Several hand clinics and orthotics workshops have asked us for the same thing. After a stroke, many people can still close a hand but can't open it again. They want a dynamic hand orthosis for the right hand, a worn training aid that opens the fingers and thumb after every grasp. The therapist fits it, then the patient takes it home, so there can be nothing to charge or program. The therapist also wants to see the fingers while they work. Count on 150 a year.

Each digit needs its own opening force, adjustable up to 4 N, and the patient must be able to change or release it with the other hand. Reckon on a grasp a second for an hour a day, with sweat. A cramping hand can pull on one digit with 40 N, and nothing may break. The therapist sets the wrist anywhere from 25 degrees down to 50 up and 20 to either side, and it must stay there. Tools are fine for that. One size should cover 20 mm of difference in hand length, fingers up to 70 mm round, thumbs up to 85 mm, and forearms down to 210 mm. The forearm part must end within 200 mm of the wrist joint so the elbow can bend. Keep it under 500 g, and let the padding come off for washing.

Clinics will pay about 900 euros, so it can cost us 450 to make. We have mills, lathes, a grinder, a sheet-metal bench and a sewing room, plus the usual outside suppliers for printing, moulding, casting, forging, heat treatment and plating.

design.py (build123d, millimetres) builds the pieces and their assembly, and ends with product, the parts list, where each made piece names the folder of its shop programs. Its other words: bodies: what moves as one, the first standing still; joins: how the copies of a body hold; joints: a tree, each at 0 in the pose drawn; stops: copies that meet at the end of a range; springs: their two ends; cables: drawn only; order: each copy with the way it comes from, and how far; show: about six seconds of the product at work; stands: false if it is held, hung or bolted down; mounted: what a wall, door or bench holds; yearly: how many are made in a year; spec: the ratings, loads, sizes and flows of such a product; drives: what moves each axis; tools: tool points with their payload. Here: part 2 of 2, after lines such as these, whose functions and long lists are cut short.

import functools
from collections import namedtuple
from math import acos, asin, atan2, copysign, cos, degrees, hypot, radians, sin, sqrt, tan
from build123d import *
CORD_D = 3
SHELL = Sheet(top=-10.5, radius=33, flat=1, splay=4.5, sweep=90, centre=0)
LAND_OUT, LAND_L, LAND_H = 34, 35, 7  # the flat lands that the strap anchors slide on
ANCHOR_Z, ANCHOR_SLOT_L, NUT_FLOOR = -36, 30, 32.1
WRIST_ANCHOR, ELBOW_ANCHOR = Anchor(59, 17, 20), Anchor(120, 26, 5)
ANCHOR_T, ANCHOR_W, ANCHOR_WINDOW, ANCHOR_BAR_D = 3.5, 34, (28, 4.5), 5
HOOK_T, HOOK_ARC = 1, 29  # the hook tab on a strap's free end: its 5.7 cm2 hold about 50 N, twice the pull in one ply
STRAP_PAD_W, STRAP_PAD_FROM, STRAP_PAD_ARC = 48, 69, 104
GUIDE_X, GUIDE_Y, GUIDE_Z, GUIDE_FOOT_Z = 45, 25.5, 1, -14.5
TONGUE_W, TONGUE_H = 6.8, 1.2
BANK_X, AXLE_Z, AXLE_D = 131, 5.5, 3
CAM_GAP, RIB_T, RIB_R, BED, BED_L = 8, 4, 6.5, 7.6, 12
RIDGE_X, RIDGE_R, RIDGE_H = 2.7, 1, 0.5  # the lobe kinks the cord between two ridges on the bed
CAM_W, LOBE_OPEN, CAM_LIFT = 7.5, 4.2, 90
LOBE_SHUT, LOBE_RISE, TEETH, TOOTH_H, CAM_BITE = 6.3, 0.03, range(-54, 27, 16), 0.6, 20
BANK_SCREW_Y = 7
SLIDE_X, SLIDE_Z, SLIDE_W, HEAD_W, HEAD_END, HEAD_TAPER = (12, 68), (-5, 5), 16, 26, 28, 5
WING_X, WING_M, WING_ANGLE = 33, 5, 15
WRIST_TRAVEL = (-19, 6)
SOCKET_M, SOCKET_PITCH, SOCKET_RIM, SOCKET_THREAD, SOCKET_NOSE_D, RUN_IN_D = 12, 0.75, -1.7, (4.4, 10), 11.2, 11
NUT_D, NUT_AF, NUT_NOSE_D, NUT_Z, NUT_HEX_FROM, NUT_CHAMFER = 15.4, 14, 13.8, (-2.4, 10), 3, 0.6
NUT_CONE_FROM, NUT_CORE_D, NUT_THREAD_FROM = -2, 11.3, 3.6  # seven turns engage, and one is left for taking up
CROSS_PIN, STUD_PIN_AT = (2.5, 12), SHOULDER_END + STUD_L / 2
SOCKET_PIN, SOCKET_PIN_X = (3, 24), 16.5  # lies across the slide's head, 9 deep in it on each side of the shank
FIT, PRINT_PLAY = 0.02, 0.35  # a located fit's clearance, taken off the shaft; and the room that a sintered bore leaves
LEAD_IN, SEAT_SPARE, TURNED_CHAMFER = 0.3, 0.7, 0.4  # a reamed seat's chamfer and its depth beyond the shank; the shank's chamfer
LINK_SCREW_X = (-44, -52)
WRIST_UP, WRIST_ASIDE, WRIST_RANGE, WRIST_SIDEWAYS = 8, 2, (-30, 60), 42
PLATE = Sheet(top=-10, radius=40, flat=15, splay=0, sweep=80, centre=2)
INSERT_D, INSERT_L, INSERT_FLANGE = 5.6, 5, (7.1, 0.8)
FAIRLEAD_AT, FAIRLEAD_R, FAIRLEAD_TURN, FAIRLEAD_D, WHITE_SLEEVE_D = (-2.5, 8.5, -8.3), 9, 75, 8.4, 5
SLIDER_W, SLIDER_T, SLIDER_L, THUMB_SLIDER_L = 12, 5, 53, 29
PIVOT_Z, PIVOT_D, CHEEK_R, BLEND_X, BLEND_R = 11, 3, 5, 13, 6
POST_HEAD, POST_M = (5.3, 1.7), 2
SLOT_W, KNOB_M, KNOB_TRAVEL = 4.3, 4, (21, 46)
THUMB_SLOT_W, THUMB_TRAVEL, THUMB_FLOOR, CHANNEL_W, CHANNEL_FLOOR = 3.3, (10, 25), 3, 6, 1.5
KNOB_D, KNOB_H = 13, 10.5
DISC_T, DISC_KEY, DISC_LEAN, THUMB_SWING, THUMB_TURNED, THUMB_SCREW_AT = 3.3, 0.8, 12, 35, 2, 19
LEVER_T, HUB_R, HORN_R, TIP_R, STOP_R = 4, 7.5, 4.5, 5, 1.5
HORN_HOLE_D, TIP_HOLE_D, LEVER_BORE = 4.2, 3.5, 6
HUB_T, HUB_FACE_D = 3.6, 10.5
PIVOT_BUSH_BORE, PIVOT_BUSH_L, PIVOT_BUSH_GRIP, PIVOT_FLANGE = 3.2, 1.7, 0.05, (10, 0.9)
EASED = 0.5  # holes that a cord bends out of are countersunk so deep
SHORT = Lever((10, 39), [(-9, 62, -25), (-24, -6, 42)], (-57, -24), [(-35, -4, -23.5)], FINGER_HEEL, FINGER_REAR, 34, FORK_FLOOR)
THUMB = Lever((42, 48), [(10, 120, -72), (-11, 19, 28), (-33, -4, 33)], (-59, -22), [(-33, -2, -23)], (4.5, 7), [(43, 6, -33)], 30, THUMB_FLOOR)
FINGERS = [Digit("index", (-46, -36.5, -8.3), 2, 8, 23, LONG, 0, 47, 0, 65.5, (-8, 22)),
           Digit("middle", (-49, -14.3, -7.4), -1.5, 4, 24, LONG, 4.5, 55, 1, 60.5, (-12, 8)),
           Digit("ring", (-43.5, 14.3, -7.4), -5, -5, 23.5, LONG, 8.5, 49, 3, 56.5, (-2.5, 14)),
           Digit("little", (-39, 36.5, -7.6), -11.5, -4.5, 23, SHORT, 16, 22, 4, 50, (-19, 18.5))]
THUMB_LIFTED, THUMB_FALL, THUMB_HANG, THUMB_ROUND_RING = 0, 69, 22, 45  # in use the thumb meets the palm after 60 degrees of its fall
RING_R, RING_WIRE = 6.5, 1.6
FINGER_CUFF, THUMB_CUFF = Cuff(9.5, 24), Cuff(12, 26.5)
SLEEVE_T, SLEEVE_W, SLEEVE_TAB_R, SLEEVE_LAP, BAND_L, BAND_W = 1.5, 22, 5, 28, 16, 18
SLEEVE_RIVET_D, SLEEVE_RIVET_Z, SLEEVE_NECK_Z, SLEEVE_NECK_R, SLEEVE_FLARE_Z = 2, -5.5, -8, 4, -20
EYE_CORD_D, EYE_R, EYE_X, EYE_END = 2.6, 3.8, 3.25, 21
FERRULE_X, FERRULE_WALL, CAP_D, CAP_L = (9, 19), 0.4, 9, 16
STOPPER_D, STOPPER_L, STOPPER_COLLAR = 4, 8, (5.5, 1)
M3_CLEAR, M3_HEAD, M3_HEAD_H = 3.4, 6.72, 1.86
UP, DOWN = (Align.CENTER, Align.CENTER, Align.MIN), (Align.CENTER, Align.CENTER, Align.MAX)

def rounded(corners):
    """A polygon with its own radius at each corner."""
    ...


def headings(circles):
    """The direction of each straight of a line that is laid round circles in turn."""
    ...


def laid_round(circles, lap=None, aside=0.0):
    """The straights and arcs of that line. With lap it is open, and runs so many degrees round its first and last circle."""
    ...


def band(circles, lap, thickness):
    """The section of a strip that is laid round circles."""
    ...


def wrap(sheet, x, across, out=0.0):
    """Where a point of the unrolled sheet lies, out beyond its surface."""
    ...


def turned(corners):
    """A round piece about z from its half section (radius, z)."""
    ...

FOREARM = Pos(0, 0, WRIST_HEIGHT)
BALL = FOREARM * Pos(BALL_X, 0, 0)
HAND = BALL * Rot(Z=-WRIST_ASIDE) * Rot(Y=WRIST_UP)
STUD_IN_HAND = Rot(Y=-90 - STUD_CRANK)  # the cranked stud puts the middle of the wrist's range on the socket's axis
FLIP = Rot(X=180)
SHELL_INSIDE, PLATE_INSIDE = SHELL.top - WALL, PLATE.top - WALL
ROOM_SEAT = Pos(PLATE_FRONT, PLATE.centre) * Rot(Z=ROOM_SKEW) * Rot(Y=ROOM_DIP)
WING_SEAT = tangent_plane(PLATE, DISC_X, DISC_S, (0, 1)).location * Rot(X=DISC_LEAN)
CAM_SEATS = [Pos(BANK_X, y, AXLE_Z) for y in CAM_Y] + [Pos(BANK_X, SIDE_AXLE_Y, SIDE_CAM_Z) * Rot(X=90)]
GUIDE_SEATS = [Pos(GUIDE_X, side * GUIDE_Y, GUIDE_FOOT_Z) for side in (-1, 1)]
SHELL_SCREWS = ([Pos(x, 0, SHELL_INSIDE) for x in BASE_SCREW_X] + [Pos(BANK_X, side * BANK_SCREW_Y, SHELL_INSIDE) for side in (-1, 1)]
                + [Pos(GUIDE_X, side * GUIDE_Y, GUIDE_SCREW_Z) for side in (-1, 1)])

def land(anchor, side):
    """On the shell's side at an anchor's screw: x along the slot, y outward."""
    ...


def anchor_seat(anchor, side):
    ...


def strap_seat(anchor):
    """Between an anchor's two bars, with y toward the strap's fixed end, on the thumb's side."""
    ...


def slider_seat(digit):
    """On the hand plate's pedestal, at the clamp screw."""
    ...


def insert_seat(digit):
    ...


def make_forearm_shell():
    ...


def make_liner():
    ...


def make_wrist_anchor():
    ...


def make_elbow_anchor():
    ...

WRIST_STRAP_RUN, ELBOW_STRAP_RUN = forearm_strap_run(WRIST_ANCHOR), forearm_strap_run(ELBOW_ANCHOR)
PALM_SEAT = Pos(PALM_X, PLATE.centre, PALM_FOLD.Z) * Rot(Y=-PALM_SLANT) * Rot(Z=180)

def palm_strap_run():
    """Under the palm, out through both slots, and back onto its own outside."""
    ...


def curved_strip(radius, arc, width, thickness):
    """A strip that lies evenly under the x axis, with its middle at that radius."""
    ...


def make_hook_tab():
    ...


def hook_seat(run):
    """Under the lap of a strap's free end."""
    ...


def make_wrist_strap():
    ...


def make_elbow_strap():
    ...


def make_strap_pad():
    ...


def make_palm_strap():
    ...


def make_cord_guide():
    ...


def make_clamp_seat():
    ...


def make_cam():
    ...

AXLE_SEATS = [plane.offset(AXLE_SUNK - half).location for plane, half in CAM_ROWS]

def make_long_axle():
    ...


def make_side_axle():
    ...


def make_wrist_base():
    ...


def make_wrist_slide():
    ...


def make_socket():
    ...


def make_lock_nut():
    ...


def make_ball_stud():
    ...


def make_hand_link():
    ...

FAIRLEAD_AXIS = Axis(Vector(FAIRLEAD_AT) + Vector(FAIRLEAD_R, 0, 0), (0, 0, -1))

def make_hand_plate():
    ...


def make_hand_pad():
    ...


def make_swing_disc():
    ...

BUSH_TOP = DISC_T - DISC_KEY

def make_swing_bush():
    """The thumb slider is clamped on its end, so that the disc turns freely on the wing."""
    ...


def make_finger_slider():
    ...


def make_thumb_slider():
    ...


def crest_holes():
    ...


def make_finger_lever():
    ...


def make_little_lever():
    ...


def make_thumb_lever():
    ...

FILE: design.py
def make_pivot_bush():
    """Its flange lies on z = 0."""
    bore, spigot, (across, high) = PIVOT_BUSH_BORE / 2, (LEVER_BORE + PIVOT_BUSH_GRIP) / 2, PIVOT_FLANGE
    return turned([(bore, high), (across / 2 - LEAD_IN, high), (across / 2, high - LEAD_IN), (across / 2, 0), (spigot, 0), (spigot, LEAD_IN - PIVOT_BUSH_L),
                   (spigot - LEAD_IN, -PIVOT_BUSH_L), (bore, -PIVOT_BUSH_L)])


SLEEVE_TAB = SLEEVE_T / 2 + 0.02


def half_lap(cuff):
    """How many degrees each leaf runs on past the digit's underside."""
    return degrees(SLEEVE_LAP / 2 / (cuff.radius + SLEEVE_T / 2))


def leaf_run(cuff, flap=False):
    """A leaf's circles from its tab down the digit's side, and the lap that brings it under the digit and up the other side."""
    radius = cuff.radius + (SLEEVE_T + HOOK_T if flap else 0)
    run = [(-SLEEVE_TAB, SLEEVE_TAB_R, 0), (-SLEEVE_TAB - SLEEVE_NECK_R, SLEEVE_NECK_Z, -SLEEVE_NECK_R), (0, -cuff.drop, radius)]
    return run, half_lap(cuff) - degrees(headings(run)[-1])


def sleeve_side():
    right = [(SLEEVE_TAB_R, SLEEVE_TAB_R, SLEEVE_TAB_R - 0.2), (SLEEVE_TAB_R, SLEEVE_NECK_Z, 10), (SLEEVE_W / 2, SLEEVE_FLARE_Z, 10), (SLEEVE_W / 2, -45, 0)]
    return rounded([(-x, z, r) for x, z, r in right] + right[::-1])


def leaf(cuff, flap=False):
    with BuildPart() as sleeve:
        with BuildSketch(Plane.YZ):
            add(band(*leaf_run(cuff, flap), SLEEVE_T))
        extrude(amount=SLEEVE_W, both=True)
        with BuildSketch(Plane.XZ):
            add(sleeve_side())
            Circle(TIP_HOLE_D / 2, mode=Mode.SUBTRACT)
            with Locations((0, SLEEVE_RIVET_Z)):
                Circle(SLEEVE_RIVET_D / 2, mode=Mode.SUBTRACT)
        extrude(amount=SLEEVE_W, both=True, mode=Mode.INTERSECT)
    return sleeve.part


def make_sleeve():
    return leaf(FINGER_CUFF)


def make_thumb_sleeve():
    return leaf(THUMB_CUFF)


def make_sleeve_flap():
    return leaf(FINGER_CUFF, flap=True)


def make_thumb_flap():
    return leaf(THUMB_CUFF, flap=True)


def band_radius(cuff):
    return cuff.radius + (SLEEVE_T + HOOK_T) / 2


def band_arc(cuff):
    return degrees(BAND_L / band_radius(cuff))


def band_seat(cuff):
    """Inside the flap's end."""
    return Rot(X=band_arc(cuff) / 2 - half_lap(cuff))


def make_sleeve_band():
    return curved_strip(band_radius(FINGER_CUFF), band_arc(FINGER_CUFF), BAND_W, HOOK_T)


def make_thumb_band():
    return curved_strip(band_radius(THUMB_CUFF), band_arc(THUMB_CUFF), BAND_W, HOOK_T)


# ---------------------------------------------------------------- bought parts
def hexagon_socket(across, top, depth):
    with BuildPart() as key:
        with BuildSketch(Plane.XY.offset(top)):
            RegularPolygon(across / 2, 6, major_radius=False)
        extrude(amount=-depth)
    return key.part


def make_countersunk_screw(length):
    with BuildPart() as screw:
        add(turned([(0, 0), (M3_HEAD / 2, 0), (1.5, -M3_HEAD_H), (1.5, 0.3 - length), (1.2, -length), (0, -length)]))
        add(hexagon_socket(2, 0, 1.3), mode=Mode.SUBTRACT)
    return screw.part


def make_button_screw(length):
    with BuildPart() as screw:
        with BuildSketch(Plane.XZ):
            with BuildLine():
                Polyline((1.2, 1.65), (0, 1.65), (0, -length), (1.2, -length), (1.5, 0.3 - length), (1.5, 0), (2.85, 0), (2.85, 0.3))
                RadiusArc((2.85, 0.3), (1.2, 1.65), -3.2)
            make_face()
        revolve(axis=Axis.Z)
        add(hexagon_socket(2, 1.65, 1.1), mode=Mode.SUBTRACT)
    return screw.part


def make_nut():
    with BuildPart() as nut:
        with BuildSketch():
            RegularPolygon(2.75, 6, major_radius=False)
            Circle(1.5, mode=Mode.SUBTRACT)
        extrude(amount=2.4)
    return nut.part


def make_small_insert():
    return turned([(1.5, 0), (2, 0), (2, -4), (1.5, -4)])


def make_knob_insert():
    """Set from under the plate: its flange takes the knob's pull."""
    flange, neck = INSERT_FLANGE[0] / 2, INSERT_FLANGE[1] - INSERT_L
    return turned([(KNOB_M / 2, 0), (INSERT_D / 2, 0), (INSERT_D / 2, neck), (flange, neck), (flange, -INSERT_L), (KNOB_M / 2, -INSERT_L)])


def make_rivet(diameter, grip):
    head, high = 0.875 * diameter, 0.6 * diameter
    with BuildPart() as rivet:
        with BuildSketch(Plane.XZ):
            with BuildLine():
                Polyline((head, 0), (diameter / 2, 0), (diameter / 2, -grip), (head, -grip))
                TangentArc((0, high), (head, 0), tangent=(1, 0))
                TangentArc((0, -grip - high), (head, -grip), tangent=(1, 0))
                Line((0, high), (0, -grip - high))
            make_face()
        revolve(axis=Axis.Z)
    return rivet.part


POST_L, POST_SCREW_L = SLIDER_W + 0.1, 4  # the screw is tight on the barrel and leaves the fork as wide as it is


def domed(corners):
    """A round head with a socket, on a shank with this half section."""
    with BuildPart() as piece:
        with BuildSketch(Plane.XZ):
            with BuildLine():
                Polyline((POST_HEAD[0] / 2, 0), *corners, (0, POST_HEAD[1]))
                TangentArc((0, POST_HEAD[1]), (POST_HEAD[0] / 2, 0), tangent=(1, 0))
            make_face()
        revolve(axis=Axis.Z)
        add(hexagon_socket(1.3, POST_HEAD[1], 1.2), mode=Mode.SUBTRACT)
    return piece.part


def make_pivot_post():
    """A second key holds it by its socket while the screw is driven."""
    barrel = (PIVOT_D - FIT) / 2
    return domed([(barrel, 0), (barrel, 0.2 - POST_L), (barrel - 0.2, -POST_L), (POST_M / 2, -POST_L), (POST_M / 2, POST_SCREW_L + 1 - POST_L), (0, POST_SCREW_L + 1 - POST_L)])


def make_pivot_screw():
    return domed([(POST_M / 2, 0), (POST_M / 2, -POST_SCREW_L), (0, -POST_SCREW_L)])


def make_spring_pin(diameter, length):
    radius, bore, end = diameter / 2, 0.3 * diameter, length / 2
    with BuildPart() as pin:
        add(turned([(bore, -end), (radius - 0.2, -end), (radius, 0.5 - end), (radius, end - 0.5), (radius - 0.2, end), (bore, end)]))
        Box(diameter, 0.2, length, align=(Align.MIN, Align.CENTER, Align.CENTER), mode=Mode.SUBTRACT)
    return pin.part


KNOB_STUD_L, WING_STUD_L = 10, 14


def make_knob():
    with BuildPart() as knob:
        with BuildSketch(Plane.XZ):
            add(rounded([(0, -KNOB_STUD_L, 0), (KNOB_M / 2, -KNOB_STUD_L, 0), (KNOB_M / 2, 0, 0), (4.5, 0, 0), (4.5, 2, 0), (KNOB_D / 2, 3.5, 1),
                         (KNOB_D / 2, KNOB_H - 0.6, 1.5), (2, KNOB_H, 8), (0, KNOB_H, 0)]))
        revolve(axis=Axis.Z)
        with BuildSketch(Plane.XY.offset(2)):
            with PolarLocations(KNOB_D / 2 + 0.6, 12, start_angle=15):
                Circle(1.1)
        extrude(amount=KNOB_H - 4, mode=Mode.SUBTRACT)
    return knob.part


def make_wing_knob():
    with BuildPart() as knob:
        add(turned([(0, -WING_STUD_L), (WING_M / 2, -WING_STUD_L), (WING_M / 2, 0), (7, 0), (6.5, 9), (5, 11), (0, 12)]))
        with BuildSketch(Plane.YZ):
            add(rounded([(-6, 3, 0), (6, 3, 0), (15, 9, 4), (15, 17, 3.5), (0, 15, 20), (-15, 17, 3.5), (-15, 9, 4)]))
        wings = extrude(amount=2.6, both=True, mode=Mode.PRIVATE)
        add(wings.fillet(1, [edge for face in wings.faces().filter_by(Axis.X) for edge in face.edges() if edge.center().Z > 3.5]))
    return knob.part


RING_SAG = (TIP_HOLE_D - RING_WIRE) / 2 - (RING_R - sqrt(RING_R ** 2 - (LEVER_T / 2) ** 2)) - 0.05


def make_ring():
    with BuildPart() as ring:
        Torus(RING_R, RING_WIRE / 2, rotation=(0, 90, 0))
    return ring.part


EYE_LEG = EYE_CORD_D / 2 + 0.02


def make_cord_eye():
    """The cord's end, looped through a horn and laid back on itself; it is a little thinner under load."""
    run = [(EYE_END, EYE_LEG, 0), (FERRULE_X[0], EYE_LEG + 4, -4), (EYE_X, 0, EYE_R), (FERRULE_X[0], -EYE_LEG - 4, -4), (EYE_END, -EYE_LEG, 0)]
    with BuildPart() as eye:
        with BuildSketch(Plane.YZ.offset(EYE_END)):
            with Locations((EYE_LEG, 0)):
                Circle(EYE_CORD_D / 2)
        sweep(path=Wire(laid_round(run, 0)))
    return eye.part


def make_cord(length):
    """A cord where it spans free, as stretched."""
    with BuildPart() as cord:
        Cylinder(CORD_D / 2, length, align=UP)
    return cord.part


def make_ferrule():
    with BuildPart() as ferrule:
        with BuildSketch(Plane.YZ.offset(FERRULE_X[0])):
            SlotCenterToCenter(2 * EYE_LEG, EYE_CORD_D + 2 * FERRULE_WALL)
            SlotCenterToCenter(2 * EYE_LEG, EYE_CORD_D, mode=Mode.SUBTRACT)
        extrude(amount=FERRULE_X[1] - FERRULE_X[0])
    return ferrule.part


def make_stopper():
    collar, high = STOPPER_COLLAR[0] / 2, STOPPER_COLLAR[1]
    return turned([(CORD_D / 2, 0), (collar, 0), (collar, high), (STOPPER_D / 2, high), (STOPPER_D / 2, STOPPER_L), (0, STOPPER_L), (0, STOPPER_L - 0.5), (CORD_D / 2, STOPPER_L - 0.5)])


def make_tail_cap():
    with BuildPart() as cap:
        with BuildSketch(Plane.XZ):
            add(rounded([(CORD_D / 2, 0, 0), (CAP_D / 2 - 0.5, 0, 1.5), (CAP_D / 2, CAP_L, 1), (0, CAP_L, 0), (0, CAP_L - 1.5, 0), (CORD_D / 2, CAP_L - 1.5, 0)]))
        revolve(axis=Axis.Z)
    return cap.part


# ---------------------------------------------------------------- the pose
def spot(place, *at):
    return (place * Pos(*at)).position if at else place.position


def way(place, *along):
    return (spot(place, *along) - spot(place)).normalized()


def toward(start, end):
    return (Vector(end) - Vector(start)).normalized()


def under_cam(number, along):
    return spot(FOREARM * CAM_SEATS[number], along, 0, CORD_D / 2 - BED)


def in_guide(side, outward, up):
    return spot(FOREARM, GUIDE_X, side * (GUIDE_Y + outward), GUIDE_Z + up)


Chain = namedtuple("Chain", "name seat slider pivot lever ring sleeve cuff eye shape lifted aim")


def chain(name, seat, ahead, shape, lifted, hang, aim, cuff=FINGER_CUFF, round_ring=0):
    """The places of one digit's pieces, from its clamp screw to its sleeve; the cord's eye points at aim."""
    slider = seat * Pos(-ahead, 0, 0)
    pivot = slider * Pos(0, 0, PIVOT_Z)
    arm = pivot * Rot(Y=lifted) * Pos(0, (HUB_T - LEVER_T) / 2, 0)
    ring = arm * Pos(shape.tip[0], 0, shape.tip[1]) * Rot(Y=-lifted - hang) * Pos(0, 0, -RING_SAG - RING_R)
    sleeve = ring * Rot(X=round_ring) * Pos(0, 0, -RING_R - RING_SAG)
    horn = arm * Pos(shape.horn[0], 0, shape.horn[1])
    target = (horn.inverse() * Pos(aim)).position
    return Chain(name, seat, slider, pivot, arm, ring, sleeve, sleeve * Pos(0, 0, -cuff.drop), horn * Rot(Y=-degrees(atan2(target.Z, target.X))), shape, lifted, aim)


GUIDED = [in_guide(-1, 1.7, -1), in_guide(-1, -1, 1.7), in_guide(1, -1.2, 1.6), in_guide(1, 1.9, 0.3)]
DISC = HAND * WING_SEAT * Rot(Z=THUMB_TURNED)
OVER_WING = spot(HAND * Pos(wrap(PLATE, FAIRLEAD_AT[0], -30, CORD_D / 2 + 0.1)))
CHAINS = [chain(d.name, HAND * slider_seat(d), d.ahead, d.lever, d.lifted, d.hang, aim) for d, aim in zip(FINGERS, GUIDED)]
CHAINS.append(chain("thumb", DISC * Pos(0, 0, BUSH_TOP), THUMB_SCREW_AT, THUMB, THUMB_LIFTED, THUMB_HANG, OVER_WING, THUMB_CUFF, THUMB_ROUND_RING))
CREST = CHAINS[4].lever * Pos(crest_holes()[0][0], 0, crest_holes()[0][1])
# A finger's cord is taut from its eye to its guide, the white cord from its eye to the plate, and the spread cord from the crest to its cam.
SPANS = [*[(spot(c.eye, EYE_END, side * EYE_LEG, 0), c.aim) for c, side in zip(CHAINS, (1, 1, 1, -1, 1))],
         (spot(CREST, 0, -LEVER_T / 2 - EASED, 0), under_cam(5, -RIB_R - 1))]
CORDS = [(Plane(start, z_dir=end - start).location, (end - start).length) for start, end in SPANS]
ANCHORS = [(anchor, side) for anchor in (WRIST_ANCHOR, ELBOW_ANCHOR) for side in (-1, 1)]
STRAPS = [(FOREARM * strap_seat(WRIST_ANCHOR), WRIST_STRAP_RUN), (FOREARM * strap_seat(ELBOW_ANCHOR), ELBOW_STRAP_RUN), (HAND * PALM_SEAT, palm_strap_run())]
ACROSS = Rot(X=90)

# The cords' free tails, from the cams outward; each ends in a cap.
TAILS = [[(150, -32, -4), (158, -46, -20), (168, -53, -46), (180, -56, -74), (194, -57, -106)],
         [(162, -22, -5), (176, -38, -15), (193, -50, -37), (216, -56, -80), (235, -57, -125)],
         [(163, 6, -14), (180, 14, -32), (196, 24, -55), (208, 33, -85), (214, 38, -115)],
         [(164, 22, -22), (174, 32, -53), (180, 42, -85), (183, 44, -115)],
         [(169, 33, -30), (184, 41, -63), (194, 48, -95), (198, 50, -120)],
         [(155, -52, -38), (165, -56, -62), (176, -59, -91), (189, -60, -127)]]
CAPS = [FOREARM * Plane(tail[-1], z_dir=Vector(tail[-1]) - Vector(tail[-2])).location for tail in TAILS]

if __name__ == "__main__":
    sunk_8, sunk_10, sunk_12 = (make_countersunk_screw(length) for length in (8, 10, 12))
    button_8, small_insert, knob_insert, nut = make_button_screw(8), make_small_insert(), make_knob_insert(), make_nut()
    guide, cam, wrist_anchor, elbow_anchor = make_cord_guide(), make_cam(), make_wrist_anchor(), make_elbow_anchor()
    slider, finger_lever, knob, pivot_bush = make_finger_slider(), make_finger_lever(), make_knob(), make_pivot_bush()
    post, post_screw, sleeve_rivet, hook_tab = make_pivot_post(), make_pivot_screw(), make_rivet(SLEEVE_RIVET_D, 2 * SLEEVE_T), make_hook_tab()
    ring, sleeve, eye, ferrule, cap = make_ring(), make_sleeve(), make_cord_eye(), make_ferrule(), make_tail_cap()
    sleeve_flap, sleeve_band = make_sleeve_flap(), make_sleeve_band()
    assembly = Compound(children=[
        FOREARM * make_forearm_shell(),  # Forearm shell-1
        FOREARM * make_liner(),  # Liner-1
        *[FOREARM * anchor_seat(*at) * wrist_anchor for at in ANCHORS[:2]],  # Wrist anchor
        *[FOREARM * anchor_seat(*at) * elbow_anchor for at in ANCHORS[2:]],  # Elbow anchor
        *[FOREARM * land(*at) * Pos(0, ANCHOR_T, 0) * Rot(X=-90) * button_8 for at in ANCHORS],  # Anchor screw
        *[FOREARM * land(*at) * Pos(0, NUT_FLOOR - LAND_OUT, 0) * ACROSS * nut for at in ANCHORS],  # Anchor nut
        FOREARM * strap_seat(WRIST_ANCHOR) * make_wrist_strap(),  # Wrist strap-1
        FOREARM * strap_seat(ELBOW_ANCHOR) * make_elbow_strap(),  # Elbow strap-1
        FOREARM * strap_seat(ELBOW_ANCHOR) * Pos(0, 0, ELBOW_STRAP_RUN[0][1]) * Rot(X=STRAP_PAD_FROM - STRAP_PAD_ARC / 2) * make_strap_pad(),  # Strap pad-1
        *[place * hook_seat(run) * hook_tab for place, run in STRAPS],  # Hook tab
        *[FOREARM * seat * guide for seat in GUIDE_SEATS],  # Cord guide
        FOREARM * make_clamp_seat(),  # Clamp seat-1
        *[FOREARM * seat * cam for seat in CAM_SEATS],  # Cam
        FOREARM * AXLE_SEATS[0] * make_long_axle(),  # Long axle-1
        FOREARM * AXLE_SEATS[1] * make_side_axle(),  # Side axle-1
        *[FOREARM * Pos(BANK_X, side * BANK_SCREW_Y, SHELL.top) * FLIP * small_insert for side in (-1, 1)],  # Small insert
        *[FOREARM * seat * Pos(0, 0, TONGUE_H) * FLIP * small_insert for seat in GUIDE_SEATS],  # Small insert
        *[FOREARM * place * FLIP * sunk_8 for place in SHELL_SCREWS[:4]],  # Shell screw
        *[FOREARM * place * FLIP * sunk_10 for place in SHELL_SCREWS[4:]],  # Guide screw
        FOREARM * make_wrist_base(),  # Wrist base-1
        FOREARM * make_wrist_slide(),  # Wrist slide-1
        FOREARM * Pos(WING_X, 0, SLIDE_Z[1]) * Rot(Z=WING_ANGLE) * make_wing_knob(),  # Wing knob-1
        BALL * Rot(Y=90) * make_socket(),  # Socket-1
        BALL * Rot(Y=90) * Rot(Z=30) * make_lock_nut(),  # Lock nut-1
        FOREARM * Pos(SOCKET_PIN_X, 0, 0) * ACROSS * make_spring_pin(*SOCKET_PIN),  # Socket pin-1
        HAND * STUD_IN_HAND * make_ball_stud(),  # Ball stud-1
        HAND * STUD_IN_HAND * Pos(0, 0, STUD_PIN_AT) * ACROSS * make_spring_pin(*CROSS_PIN),  # Cross pin-1
        HAND * make_hand_link(),  # Hand link-1
        *[HAND * Pos(x, 0, PLATE_INSIDE) * FLIP * sunk_12 for x in LINK_SCREW_X],  # Link screw
        HAND * make_hand_plate(),  # Hand plate-1
        HAND * ROOM_SEAT * make_hand_pad(),  # Hand pad-1
        HAND * PALM_SEAT * make_palm_strap(),  # Palm strap-1
        *[HAND * insert_seat(digit) * knob_insert for digit in FINGERS],  # Knob insert
        *[c.seat * Pos(0, 0, SLIDER_T) * knob for c in CHAINS[:4]],  # Knob
        *[c.slider * slider for c in CHAINS[:4]],  # Finger slider
        DISC * make_swing_disc(),  # Swing disc-1
        DISC * make_swing_bush(),  # Swing bush-1
        CHAINS[4].slider * make_thumb_slider(),  # Thumb slider-1
        CHAINS[4].seat * Pos(0, 0, CHANNEL_FLOOR) * button_8,  # Thumb screw-1
        *[c.lever * finger_lever for c in CHAINS[:3]],  # Finger lever
        CHAINS[3].lever * make_little_lever(),  # Little lever-1
        CHAINS[4].lever * make_thumb_lever(),  # Thumb lever-1
        *[c.pivot * Pos(0, -SLIDER_W / 2, 0) * ACROSS * post for c in CHAINS],  # Pivot post
        *[c.pivot * Pos(0, POST_L - SLIDER_W / 2, 0) * Rot(X=-90) * post_screw for c in CHAINS],  # Pivot screw
        *[c.pivot * Pos(0, side * HUB_T / 2, 0) * Rot(X=-90 * side) * pivot_bush for c in CHAINS for side in (-1, 1)],  # Pivot bush
        *[c.ring * ring for c in CHAINS],  # Ring
        *[c.sleeve * sleeve for c in CHAINS[:4]],  # Sleeve
        CHAINS[4].sleeve * make_thumb_sleeve(),  # Thumb sleeve-1
        *[c.sleeve * Rot(Z=180) * sleeve_flap for c in CHAINS[:4]],  # Sleeve flap
        CHAINS[4].sleeve * Rot(Z=180) * make_thumb_flap(),  # Thumb flap-1
        *[c.cuff * band_seat(FINGER_CUFF) * sleeve_band for c in CHAINS[:4]],  # Sleeve band
        CHAINS[4].cuff * band_seat(THUMB_CUFF) * make_thumb_band(),  # Thumb band-1
        *[c.sleeve * Pos(0, -SLEEVE_T, SLEEVE_RIVET_Z) * ACROSS * sleeve_rivet for c in CHAINS],  # Sleeve rivet
        *[c.eye * eye for c in CHAINS[:4]],  # Cord eye
        CHAINS[4].eye * eye,  # White cord eye-1
        *[c.eye * ferrule for c in CHAINS],  # Ferrule
        CORDS[0][0] * make_cord(CORDS[0][1]),  # Index cord-1
        CORDS[1][0] * make_cord(CORDS[1][1]),  # Middle cord-1
        CORDS[2][0] * make_cord(CORDS[2][1]),  # Ring cord-1
        CORDS[3][0] * make_cord(CORDS[3][1]),  # Little cord-1
        CORDS[4][0] * make_cord(CORDS[4][1]),  # White cord-1
        CORDS[5][0] * make_cord(CORDS[5][1]),  # Spread cord-1
        CREST * Pos(0, LEVER_T / 2, 0) * Rot(X=-90) * make_stopper(),  # Cord stopper-1
        *[place * cap for place in CAPS],  # Tail cap
    ])

BLACK = "#202124 plastic"
CORD_FINISHES = {**{f"{digit.name.title()} cord": "black rubber" for digit in FINGERS}, "White cord": "white plastic", "Spread cord": "black rubber"}


def made(name, material, finish, **more):
    return name, {"folder": name.lower().replace(" ", "_"), "material": material, "finish": finish, **more}


def unit(name, bought, material, finish, grams, **more):
    return name, {"bought": bought, "material": material, "finish": finish, "grams": grams, **more}


def thread(male, d, pitch, start, end):
    return {"male": male, "d": d, "pitch": pitch, "from": start, "to": end}


PIECES = dict([
    *[made(name, "PA12", BLACK) for name in ("Forearm shell", "Hand plate", "Clamp seat", "Cam", "Cord guide", "Wrist anchor", "Elbow anchor", "Swing disc")],
    *[made(name, "foam", "black fabric") for name in ("Liner", "Hand pad", "Strap pad")],  # faced with loop fabric
    *[made(name, "fabric", "black fabric") for name in ("Wrist strap", "Elbow strap", "Palm strap")],  # webbing with loop on both faces
    *[made(name, "fabric", "black fabric") for name in ("Hook tab", "Sleeve band", "Thumb band")],  # hook tape
    *[made(name, "fabric", "black rubber") for name in ("Sleeve", "Thumb sleeve", "Sleeve flap", "Thumb flap")],
    *[made(name, "PC", "clear") for name in ("Finger lever", "Little lever", "Thumb lever")],
    made("Pivot bush", "acetal (POM)", "white plastic"),
    *[made(name, "aluminium 6061-T6", "aluminium") for name in ("Finger slider", "Thumb slider", "Wrist base", "Wrist slide")],
    made("Hand link", "aluminium 7075-T6", "aluminium"),  # the only member that carries the hand
    made("Ball stud", "stainless steel 420", "stainless steel"),
    made("Socket", "stainless steel 420", "stainless steel", threads=[thread(True, SOCKET_M, SOCKET_PITCH, [0, 0, SOCKET_THREAD[0]], [0, 0, SOCKET_THREAD[1]])]),

    made("Lock nut", "stainless steel 420", "stainless steel", threads=[thread(False, SOCKET_M, SOCKET_PITCH, [0, 0, NUT_Z[1]], [0, 0, NUT_THREAD_FROM])]),
    *[made(name, "stainless steel 303", "stainless steel") for name in ("Swing bush", "Long axle", "Side axle")],
    ("Anchor screw", {"bought": "ISO7380 M3x8", "finish": "blackened steel"}), ("Anchor nut", {"bought": "ISO4032 M3"}),
    ("Thumb screw", {"bought": "ISO7380 M3x8", "finish": "stainless steel"}),
    ("Shell screw", {"bought": "ISO10642 M3x8"}), ("Guide screw", {"bought": "ISO10642 M3x10"}), ("Link screw", {"bought": "ISO10642 M3x12"}),
    ("Small insert", {"bought": "INSERT M3x4"}),
    unit("Knob insert", "flanged heat-set insert M4 x 5, knurled brass", "brass", "brass", 0.6, threads=[thread(False, KNOB_M, 0.7, [0, 0, 0], [0, 0, -INSERT_L])]),
    unit("Pivot post", "barrel nut 3 x 12 with M2 thread, round socket head, stainless 416", "stainless steel", "stainless steel", 0.66,
         threads=[thread(False, POST_M, 0.4, [0, 0, -POST_L], [0, 0, POST_SCREW_L + 1 - POST_L])]),
    unit("Pivot screw", "round head socket screw M2 x 4 with locking patch, stainless", "stainless steel", "stainless steel", 0.28,
         threads=[thread(True, POST_M, 0.4, [0, 0, 0], [0, 0, -POST_SCREW_L])]),
    ("Sleeve rivet", {"bought": "RIVET 2x3", "finish": "blackened steel"}),
    unit("Cross pin", "slotted spring pin ISO 8752 2.5 x 12, heavy duty, martensitic stainless", "stainless steel", "stainless steel", 0.29),
    unit("Socket pin", "slotted spring pin ISO 8752 3 x 24, heavy duty, martensitic stainless", "stainless steel", "stainless steel", 0.82),
    unit("Knob", "fluted thumb screw M4 x 10, PA head 13", "PA6", BLACK, 2.6, threads=[thread(True, KNOB_M, 0.7, [0, 0, 0], [0, 0, -KNOB_STUD_L])]),
    unit("Wing knob", "wing screw M5 x 14, PA head 30", "PA6", BLACK, 6, threads=[thread(True, WING_M, 0.8, [0, 0, 0], [0, 0, -WING_STUD_L])]),
    unit("Ring", "jump ring 13 x 1.6, spring-hard stainless wire, blackened", "stainless steel", "blackened steel", 0.65),
    unit("Cord eye", "elastic cord 3 mm, black, looped end", "rubber", "black rubber", 0.3),
    *[unit(name, f"elastic cord 3 mm, {finish.split()[0]}, stretched by a quarter", "rubber", finish, round(0.007 * length, 1))
      for (name, finish), (_, length) in zip(CORD_FINISHES.items(), CORDS)],
    unit("White cord eye", "elastic cord 3 mm, white, looped end", "rubber", "white plastic", 0.3),
    unit("Ferrule", "oval crimp ferrule for 3 mm cord, nickel-plated brass", "brass", "nickel", 0.5),
    unit("Cord stopper", "collared crimp end stop for 3 mm cord, nickel-plated brass", "brass", "nickel", 0.5),
    unit("Tail cap", "cord end cap 9 x 16 for 3 mm cord", "PA6", BLACK, 0.8),
])


def copies(name, *numbers):
    return [f"{name}-{number}" for number in numbers]


LEVERS = [*copies("Finger lever", 1, 2, 3), "Little lever-1", "Thumb lever-1"]
SLIDERS = [*copies("Finger slider", 1, 2, 3, 4), "Thumb slider-1"]
EYES = [*copies("Cord eye", 1, 2, 3, 4), "White cord eye-1"]
LEAVES = [*((f"Sleeve-{k}", f"Sleeve flap-{k}") for k in range(1, 5)), ("Thumb sleeve-1", "Thumb flap-1")]
BANDS = [*copies("Sleeve band", 1, 2, 3, 4), "Thumb band-1"]
STRAP_BARS = {"Wrist strap-1": "Wrist anchor-1", "Elbow strap-1": "Elbow anchor-1", "Palm strap-1": "Hand plate-1"}
ANCHOR_COPIES = [*copies("Wrist anchor", 1, 2), *copies("Elbow anchor", 1, 2)]
CAM_NAMES = ["index cam", "middle cam", "thumb cam", "ring cam", "little cam", "spread cam"]

BODIES = {"forearm": ["Forearm shell-1"],
          "wrist slide": ["Wrist slide-1", "Socket-1", "Lock nut-1", "Socket pin-1"],
          "hand": ["Hand plate-1", "Hand pad-1", "Palm strap-1", "Hand link-1", "Ball stud-1", "Cross pin-1", *copies("Link screw", 1, 2), "Hook tab-3",
                   *copies("Knob", 1, 2, 3, 4), *copies("Knob insert", 1, 2, 3, 4)],
          "swing disc": ["Swing disc-1", "Swing bush-1", "Thumb screw-1"],
          **{name: [f"Cam-{k}"] for k, name in enumerate(CAM_NAMES, 1)}}
JOINS = [  # The inserts are knurled, and are pressed in hot
         *[[f"Small insert-{k}", host, "press"] for k, host in enumerate(["Clamp seat-1", "Clamp seat-1", "Cord guide-1", "Cord guide-2"], 1)],
         *[[insert, "Hand plate-1", "press"] for insert in copies("Knob insert", 1, 2, 3, 4)],
         *[[rod, "Clamp seat-1", "press"] for rod in ("Long axle-1", "Side axle-1")],
         ["Socket pin-1", "Wrist slide-1", "press"], ["Cross pin-1", "Hand link-1", "press"],
         ["Strap pad-1", "Elbow strap-1", "sew"],
         # Liner and pad hold on glued hook tape, and peel off for washing and to reach the screws
         ["Liner-1", "Forearm shell-1", "glue"], ["Hand pad-1", "Hand plate-1", "glue"],
         # A strap is box-stitched round its bar on the thumb's side. Its free end is drawn round the other bar, and closes with its hook tab
         *[[webbing, other, "sew"] for k, (webbing, bar) in enumerate(STRAP_BARS.items(), 1) for other in (bar, f"Hook tab-{k}")]]
JOINTS = [{"name": "wrist slide", "type": "slide", "on": "forearm", "moves": "wrist slide", "at": spot(FOREARM, WING_X, 0, 0), "axis": [1, 0, 0],
           "range": WRIST_TRAVEL, "holds_by": ["Wing knob-1", "Wrist slide-1"]},
          # The stud meets the nut's mouth 45 degrees off its axis. The ball turns all round
          {"name": "wrist", "type": "ball", "on": "wrist slide", "moves": "hand", "at": spot(BALL), "axis": [1, 0, 0],
           "range": {"lean": [WRIST_UP - limit for limit in WRIST_RANGE[::-1]], "tilt": [-WRIST_SIDEWAYS, WRIST_SIDEWAYS], "turn": [-180, 180]}, "holds_by": ["Socket-1", "Ball stud-1"]},
          {"name": "thumb swing", "type": "hinge", "on": "hand", "moves": "swing disc", "at": spot(DISC), "axis": way(DISC, 0, 0, 1),
           "range": [-THUMB_SWING, THUMB_SWING], "holds_by": "load"},  # the thumb swings it against the spread cord
          {"name": "thumb slide", "type": "slide", "on": "swing disc", "moves": "thumb slider", "at": spot(CHAINS[4].seat), "axis": way(DISC, 1, 0, 0),
           "range": [THUMB_SCREW_AT - limit for limit in THUMB_TRAVEL[::-1]], "holds_by": ["Thumb screw-1", "Thumb slider-1"]}]
STOPS = [{"joint": joint["name"], "at": limit, "between": pair} for joint, pair in
         ((JOINTS[0], ["Wrist slide-1", "Wing knob-1"]), (JOINTS[2], ["Swing disc-1", "Hand plate-1"]), (JOINTS[3], ["Thumb slider-1", "Thumb screw-1"])) for limit in joint["range"]]
for digit, c, k in zip(FINGERS, CHAINS, range(1, 5)):
    JOINTS.append({"name": f"{c.name} seat", "type": "turn-slide", "on": "hand", "moves": f"{c.name} slider", "at": spot(c.seat), "axis": way(c.seat, 1, 0, 0),
                   "about": way(c.seat, 0, 0, 1), "range": {"slide": [digit.ahead - limit for limit in KNOB_TRAVEL[::-1]], "turn": digit.swivel},
                   "holds_by": [f"Knob-{k}", f"Finger slider-{k}"]})
FALLS = [*(digit.fall for digit in FINGERS), THUMB_FALL]
FALLS_ON = [*["Hand plate-1"] * 3, "Palm strap-1", "Thumb slider-1"]
for k, (c, fall, falls_on, slider_copy, lever_copy, eye_copy, leaves, band_copy) in enumerate(zip(CHAINS, FALLS, FALLS_ON, SLIDERS, LEVERS, EYES, LEAVES, BANDS), 1):
    bushes = copies("Pivot bush", 2 * k - 1, 2 * k)
    BODIES |= {f"{c.name} slider": [slider_copy, f"Pivot post-{k}", f"Pivot screw-{k}"], f"{c.name} lever": [lever_copy, *bushes],
               f"{c.name} ring": [f"Ring-{k}"], f"{c.name} sleeve": [*leaves, band_copy, f"Sleeve rivet-{k}"], f"{c.name} eye": [eye_copy, f"Ferrule-{k}"]}
    JOINS += [[f"Ferrule-{k}", eye_copy, "crimp"], [band_copy, leaves[1], "sew"], *[[bush, lever_copy, "press"] for bush in bushes]]
    limits = [-fall - c.lifted, c.shape.rise - c.lifted]
    JOINTS += [{"name": c.name, "type": "hinge", "on": f"{c.name} slider", "moves": f"{c.name} lever", "at": spot(c.pivot), "axis": way(c.pivot, 0, 1, 0),
                "range": limits, "holds_by": "load",  # the wearer's digit moves it against its cord
                **({"after": {f"{c.name} ring": 45}} if c.shape is SHORT else {})},  # no latch: the ring trails as the finger curls
               *[{"name": f"{c.name} {part}", "type": kind, "on": f"{c.name} {on}", "moves": f"{c.name} {part}", "at": spot(place), "axis": way(place, 0, 1, 0),
                  "slack": True, "holds_by": "hand"}
                 for part, kind, on, place in (("ring", "hinge", "lever", c.ring * Pos(0, 0, RING_R + RING_SAG)), ("sleeve", "ball", "ring", c.sleeve), ("eye", "ball", "lever", c.eye))]]
    STOPS += [{"joint": c.name, "at": limit, "between": [lever_copy, other]} for limit, other in zip(limits, (falls_on, slider_copy))]
BODIES["thumb lever"].append("Cord stopper-1")  # crimped on the spread cord, whose pull alone keeps it against the lever
for k, (name, seat) in enumerate(zip(CAM_NAMES, CAM_SEATS), 1):
    JOINTS.append({"name": name, "type": "hinge", "on": "forearm", "moves": name, "at": spot(FOREARM * seat), "axis": way(seat, 0, -1, 0),
                   "range": [-CAM_BITE, CAM_LIFT], "holds_by": "load"})  # shut, it is wedged on its cord, whose pull draws it tighter
    STOPS += [{"joint": name, "at": limit, "between": [f"Cam-{k}", "Clamp seat-1"]} for limit in (-CAM_BITE, CAM_LIFT)]


def to_cam(number, start):
    """A taut cord's way from start straight to a cam, under it, and on down its tail."""
    entry, tail = under_cam(number, -RIB_R - 1), [under_cam(number, RIB_R + 2), *[spot(FOREARM, *at) for at in TAILS[number]]]
    taut, pinch = toward(start, entry), spot(FOREARM * CAM_SEATS[number], 0, 0, (RIDGE_H - BED - LOBE_SHUT) / 2)  # there it is squeezed flat
    return [["forearm", entry - taut * 5, taut], ["forearm", pinch, [1, 0, 0]], ["forearm", tail[0], [1, 0, 0]],
            *[["forearm", b, toward(a, c)] for a, b, c in zip(tail, tail[1:], tail[2:])], ["forearm", tail[-1], toward(*tail[-2:])]]


def leaving(body, start, number):
    """The point at which a cord has turned toward its cam."""
    taut = toward(start, under_cam(number, -RIB_R - 1))
    return [body, start + taut * 8, taut]


def cord(finish, *through):
    return {"d": CORD_D, "finish": finish, "through": list(through)}


WHITE_IN_GUIDE = in_guide(1, -0.7, -2.2)


def over_plate(across):
    """The white cord where it lies on the hand plate, inside the rim."""
    at, ahead = (wrap(PLATE, FAIRLEAD_AT[0], s, CORD_D / 2 + 0.1) for s in (across, across + 1))
    return ["hand", spot(HAND, *at), way(HAND, *(ahead - at))]


def in_fairlead(turn):
    place = HAND * Pos(FAIRLEAD_AXIS.position) * Rot(Z=-turn)
    return ["hand", spot(place, -FAIRLEAD_R, 0, 0), way(place, 0, 1, 0)]


WHITE_SLEEVE = [*[in_fairlead(share * FAIRLEAD_TURN) for share in (0, 0.5, 1)], ["forearm", spot(FOREARM, 20, 22.5, -4), toward((0, 0, 0), (10, 1.6, 2))],
                ["forearm", WHITE_IN_GUIDE - Vector(6, 0.4, 0), [1, 0, 0]]]
INTO_CREST = way(CREST, 0, -1, 0)
# No electrics: the six cords are the only source of force. A cord pulls with 5 N, and 2 N more for each tenth of stretch: 25 N at twice its length, its most.
# As set here it pulls with 8 N with the hand open and 15 N with it closed, on an arm of 22 to 36 mm against 95: 2.3 to 3.8 N at the sleeve.
# Drawn in to 25 N closed, it keeps 16 N open and lifts 4.5 N or more all the way, for a rated 4 N.
# Four cords at 25 N put 2.1 N m on the wrist ball as it stands, and the cords' worst, with the wrist right up and the slides right out, is 5.2 N m.
# The thumb, at its worst swing and less the friction of its flanges (0.2): both cords set to 8 N lift it with 3.6 N at 60 degrees and 2.7 N on its stop.
# The white cord drawn in to 25 N lifts 6.2 and 4.6 N, for a rated 4 N; 3.6 and 2.7 N are left with the wrist right down and the thumb's slide right in.
# The spread cord only swings the thumb out, and is left at 8 N: at 19 N it takes 0.8 N off the lift.
# A cord stretches all the way to its cam, not only where it spans free
SPAN_ENDS = [*[(f"{digit.name} eye", "forearm") for digit in FINGERS], ("thumb eye", "hand"), ("thumb lever", "forearm")]
SPRINGS = [{"copy": f"{name}-1", "from": [first, start], "to": [last, end]} for name, (first, last), (start, end) in zip(CORD_FINISHES, SPAN_ENDS, SPANS)]
CABLES = [*[cord("black rubber", ["forearm", end, toward(start, end)], leaving("forearm", end, digit.cam), *to_cam(digit.cam, end)) for digit, (start, end) in zip(FINGERS, SPANS)],
          cord("white plastic", ["hand", OVER_WING, toward(*SPANS[4])], over_plate(-PLATE.flat), over_plate(0), *WHITE_SLEEVE,
               leaving("forearm", WHITE_IN_GUIDE, 2), *to_cam(2, WHITE_IN_GUIDE)),
          {"d": WHITE_SLEEVE_D, "finish": "white plastic", "through": WHITE_SLEEVE},  # the PTFE sleeve that leads the white cord round the wrist slide
          cord("black rubber", ["thumb lever", spot(CREST, 0, LEVER_T / 2 + STOPPER_L - 1, 0), INTO_CREST], ["thumb lever", SPANS[5][0], INTO_CREST]),
          cord("black rubber", ["forearm", SPANS[5][1], toward(*SPANS[5])], *to_cam(5, SPANS[5][0])[1:])]


def put(names, come, travel=20):
    return {"put": names if isinstance(names, list) else [names], "from": come, "travel": travel}


def digit_parts(k, c):
    """A sleeve with its band and rivet, and a lever with its bushes."""
    (first, second), across = LEAVES[k - 1], way(c.pivot, 0, 1, 0)
    return [{"group": f"{c.name} loop", "steps": [{"put": [second]}, put(BANDS[k - 1], way(c.sleeve, 1, 0, 0), 30), put(first, way(c.sleeve, 1, 0, 0), 30),
                                                  put(f"Sleeve rivet-{k}", way(c.sleeve, 0, -1, 0))]},
            {"group": f"{c.name} arm", "steps": [{"put": [LEVERS[k - 1]]}, put(f"Pivot bush-{2 * k - 1}", -across), put(f"Pivot bush-{2 * k}", across)]}]


def pivoted(k, c):
    """A lever goes into its fork, and onto its post."""
    return [put(f"@{c.name} arm", way(c.slider, 0, 0, 1), 40), put(f"Pivot post-{k}", way(c.pivot, 0, -1, 0)), put(f"Pivot screw-{k}", way(c.pivot, 0, 1, 0))]


def clamped(k, c):
    """A finger's slider goes on with its lever, the thumb's before it."""
    up = way(c.seat, 0, 0, 1)
    if k <= len(FINGERS):
        return [put(f"@{c.name} unit", up, 60), {"put": [f"Knob-{k}"], "path": [up * (KNOB_STUD_L + 0.3), (up + way(c.seat, 1, 0, 0)) * 20]}]
    return [put(SLIDERS[k - 1], up), put("Thumb screw-1", up), *pivoted(k, c)]


BELOW, ABOVE = [0, 0, -1], [0, 0, 1]
ORDER = [{"group": "clamp bank", "steps": [
             {"put": ["Clamp seat-1"]}, put(copies("Small insert", 1, 2), BELOW), put(copies("Cam", 1, 2, 3, 4, 5), ABOVE), put("Cam-6", [0, -1, 0]),
             put("Long axle-1", [0, 1, 0], 75), put("Side axle-1", ABOVE)]},
         *[{"group": f"guide {k}", "steps": [{"put": [f"Cord guide-{k}"]}, put(f"Small insert-{k + 2}", BELOW)]} for k in (1, 2)],
         {"group": "wrist link", "steps": [
             {"put": ["Socket-1"]}, put("Ball stud-1", [-1, 0, 0]), put("Lock nut-1", [-1, 0, 0], 30), put("Hand link-1", way(HAND * STUD_IN_HAND, 0, 0, 1)),
             put("Cross pin-1", way(HAND, 0, 1, 0)), put("Wrist slide-1", [1, 0, 0]), put("Socket pin-1", [0, -1, 0], 30)]},
         *[step for k, c in enumerate(CHAINS, 1) for step in digit_parts(k, c)],
         *[{"group": f"{c.name} unit", "steps": [{"put": [SLIDERS[k - 1]]}, *pivoted(k, c)]} for k, c in enumerate(CHAINS[:4], 1)],
         {"group": "hand", "steps": [
             {"put": ["Hand plate-1"]}, *[put(f"Knob insert-{k}", way(c.seat, 0, 0, -1), 30) for k, c in enumerate(CHAINS[:4], 1)],
             put("@wrist link", way(HAND, 1, 0, 0), 60), put(copies("Link screw", 1, 2), way(HAND, 0, 0, -1)),
             put("Swing disc-1", way(DISC, 0, 0, 1)), put("Swing bush-1", way(DISC, 0, 0, -1)),
             *[step for k, c in enumerate(CHAINS, 1) for step in clamped(k, c)],
             put("Hand pad-1", way(HAND, 0, 0, -1), 80), {"put": ["Palm strap-1"], "in_place": "threaded"}, put("Hook tab-3", way(STRAPS[2][0], 1, 0, 0), 30)]},
         {"put": ["Forearm shell-1"]},
         put("@clamp bank", ABOVE), put("@guide 1", ABOVE), put("@guide 2", ABOVE), put("Wrist base-1", ABOVE),
         put([*copies("Shell screw", 1, 2, 3, 4), *copies("Guide screw", 1, 2)], BELOW),
         *[step for k, at in enumerate(ANCHORS, 1) for step in (put(f"Anchor nut-{k}", way(land(*at), 0, -1, 0), 10), put(ANCHOR_COPIES[k - 1], way(land(*at), 0, 1, 0)),
                                                                put(f"Anchor screw-{k}", way(land(*at), 0, 1, 0)))],
         put("Liner-1", BELOW, 60), {"put": ["Wrist strap-1", "Elbow strap-1"], "in_place": "threaded"}, put("Strap pad-1", [1, 0, 0.3], 60),
         put("Hook tab-1", way(STRAPS[0][0], 1, 0, 0), 30), put("Hook tab-2", way(STRAPS[1][0], -1, 0, 0), 30),
         put("@hand", ABOVE, 40), put("Wing knob-1", ABOVE),
         # A ring is closed through lever and sleeve at once, and a ferrule is slid on before its eye is looped
         *[step for k, c in enumerate(CHAINS, 1) for step in (
             {"put": [f"Ring-{k}"], "in_place": "opened"}, put(f"@{c.name} loop", way(c.sleeve, 0, 0, -1)),
             {"put": [EYES[k - 1]], "in_place": "threaded"}, put(f"Ferrule-{k}", way(c.eye, 1, 0, 0), 14))],
         *[{"put": [f"{name}-1"], "in_place": "threaded"} for name in CORD_FINISHES],
         put("Cord stopper-1", way(CREST, 0, 1, 0)), put(copies("Tail cap", 1, 2, 3, 4, 5, 6), BELOW)]


def grasp(index, others, thumb):
    """The levers at these angles; the rings trail after the fingers and the eyes stay in line with their cords."""
    move = {"thumb": thumb, "thumb eye.turn": -thumb, "thumb swing": thumb / 2}
    for c, angle in zip(CHAINS, (index, others, others, others)):
        move |= {c.name: angle, f"{c.name} eye.turn": -angle, f"{c.name} ring": abs(angle) / 2}
    return move


def fitted(share):
    """The wrist raised, its slide and the four finger sliders drawn out for a longer hand, and the thumb's slider pushed in."""
    return {"wrist.lean": -20 * share, "wrist.tilt": 6 * share, "wrist slide": -10 * share, "thumb slide": 5 * share,
            **{f"{digit.name} seat.slide": -8 * share for digit in FINGERS}}


SHOW = [{"move": {name: CAM_LIFT for name in CAM_NAMES}, "seconds": 0.5}, {"move": fitted(1), "seconds": 0.8}, {"move": {name: 0 for name in CAM_NAMES}, "seconds": 0.5},
        {"move": grasp(-38, -38, -22), "seconds": 1}, {"move": grasp(13, 13, 15), "seconds": 1},
        {"move": grasp(-32, 0, -22), "seconds": 0.9}, {"move": grasp(0, 0, 0), "seconds": 0.8}, {"move": fitted(0), "seconds": 0.7}]

product = {
    "name": "Dynamic hand orthosis",
    "yearly": 150,
    "pieces": PIECES,
    "bodies": BODIES,
    "joins": JOINS,
    "joints": JOINTS,
    "stops": STOPS,
    "springs": SPRINGS,
    "cables": CABLES,
    "order": ORDER,
    "drives": [],  # it is passive: no motor or cylinder moves any axis
    "tools": [{"on": inner, "at": spot(c.cuff), "payload_kg": 0.4} for (inner, _), c in zip(LEAVES, CHAINS)],
    "show": SHOW,
    "stands": False,
    "mounted": ["Forearm shell-1"],  # strapped to the wearer's forearm, not screwed to anything
    "spec": {"grams": 410,
             "loads": [{"joint": "wrist", "newton_metres": 5.2}, {"on": "Clamp seat-1", "newtons": 150, "way": [-1, 0, 0]},
                       *[{"on": anchor, "newtons": 50, "way": BELOW} for anchor in ANCHOR_COPIES],
                       *[{"joint": c.name, "newtons": 40} for c in CHAINS],  # a hand that forces a lever onto its stops
                       *[{"on": inner, "newtons": 4, "way": way(c.sleeve, 0, 0, -1)} for (inner, _), c in zip(LEAVES, CHAINS)]]},
}
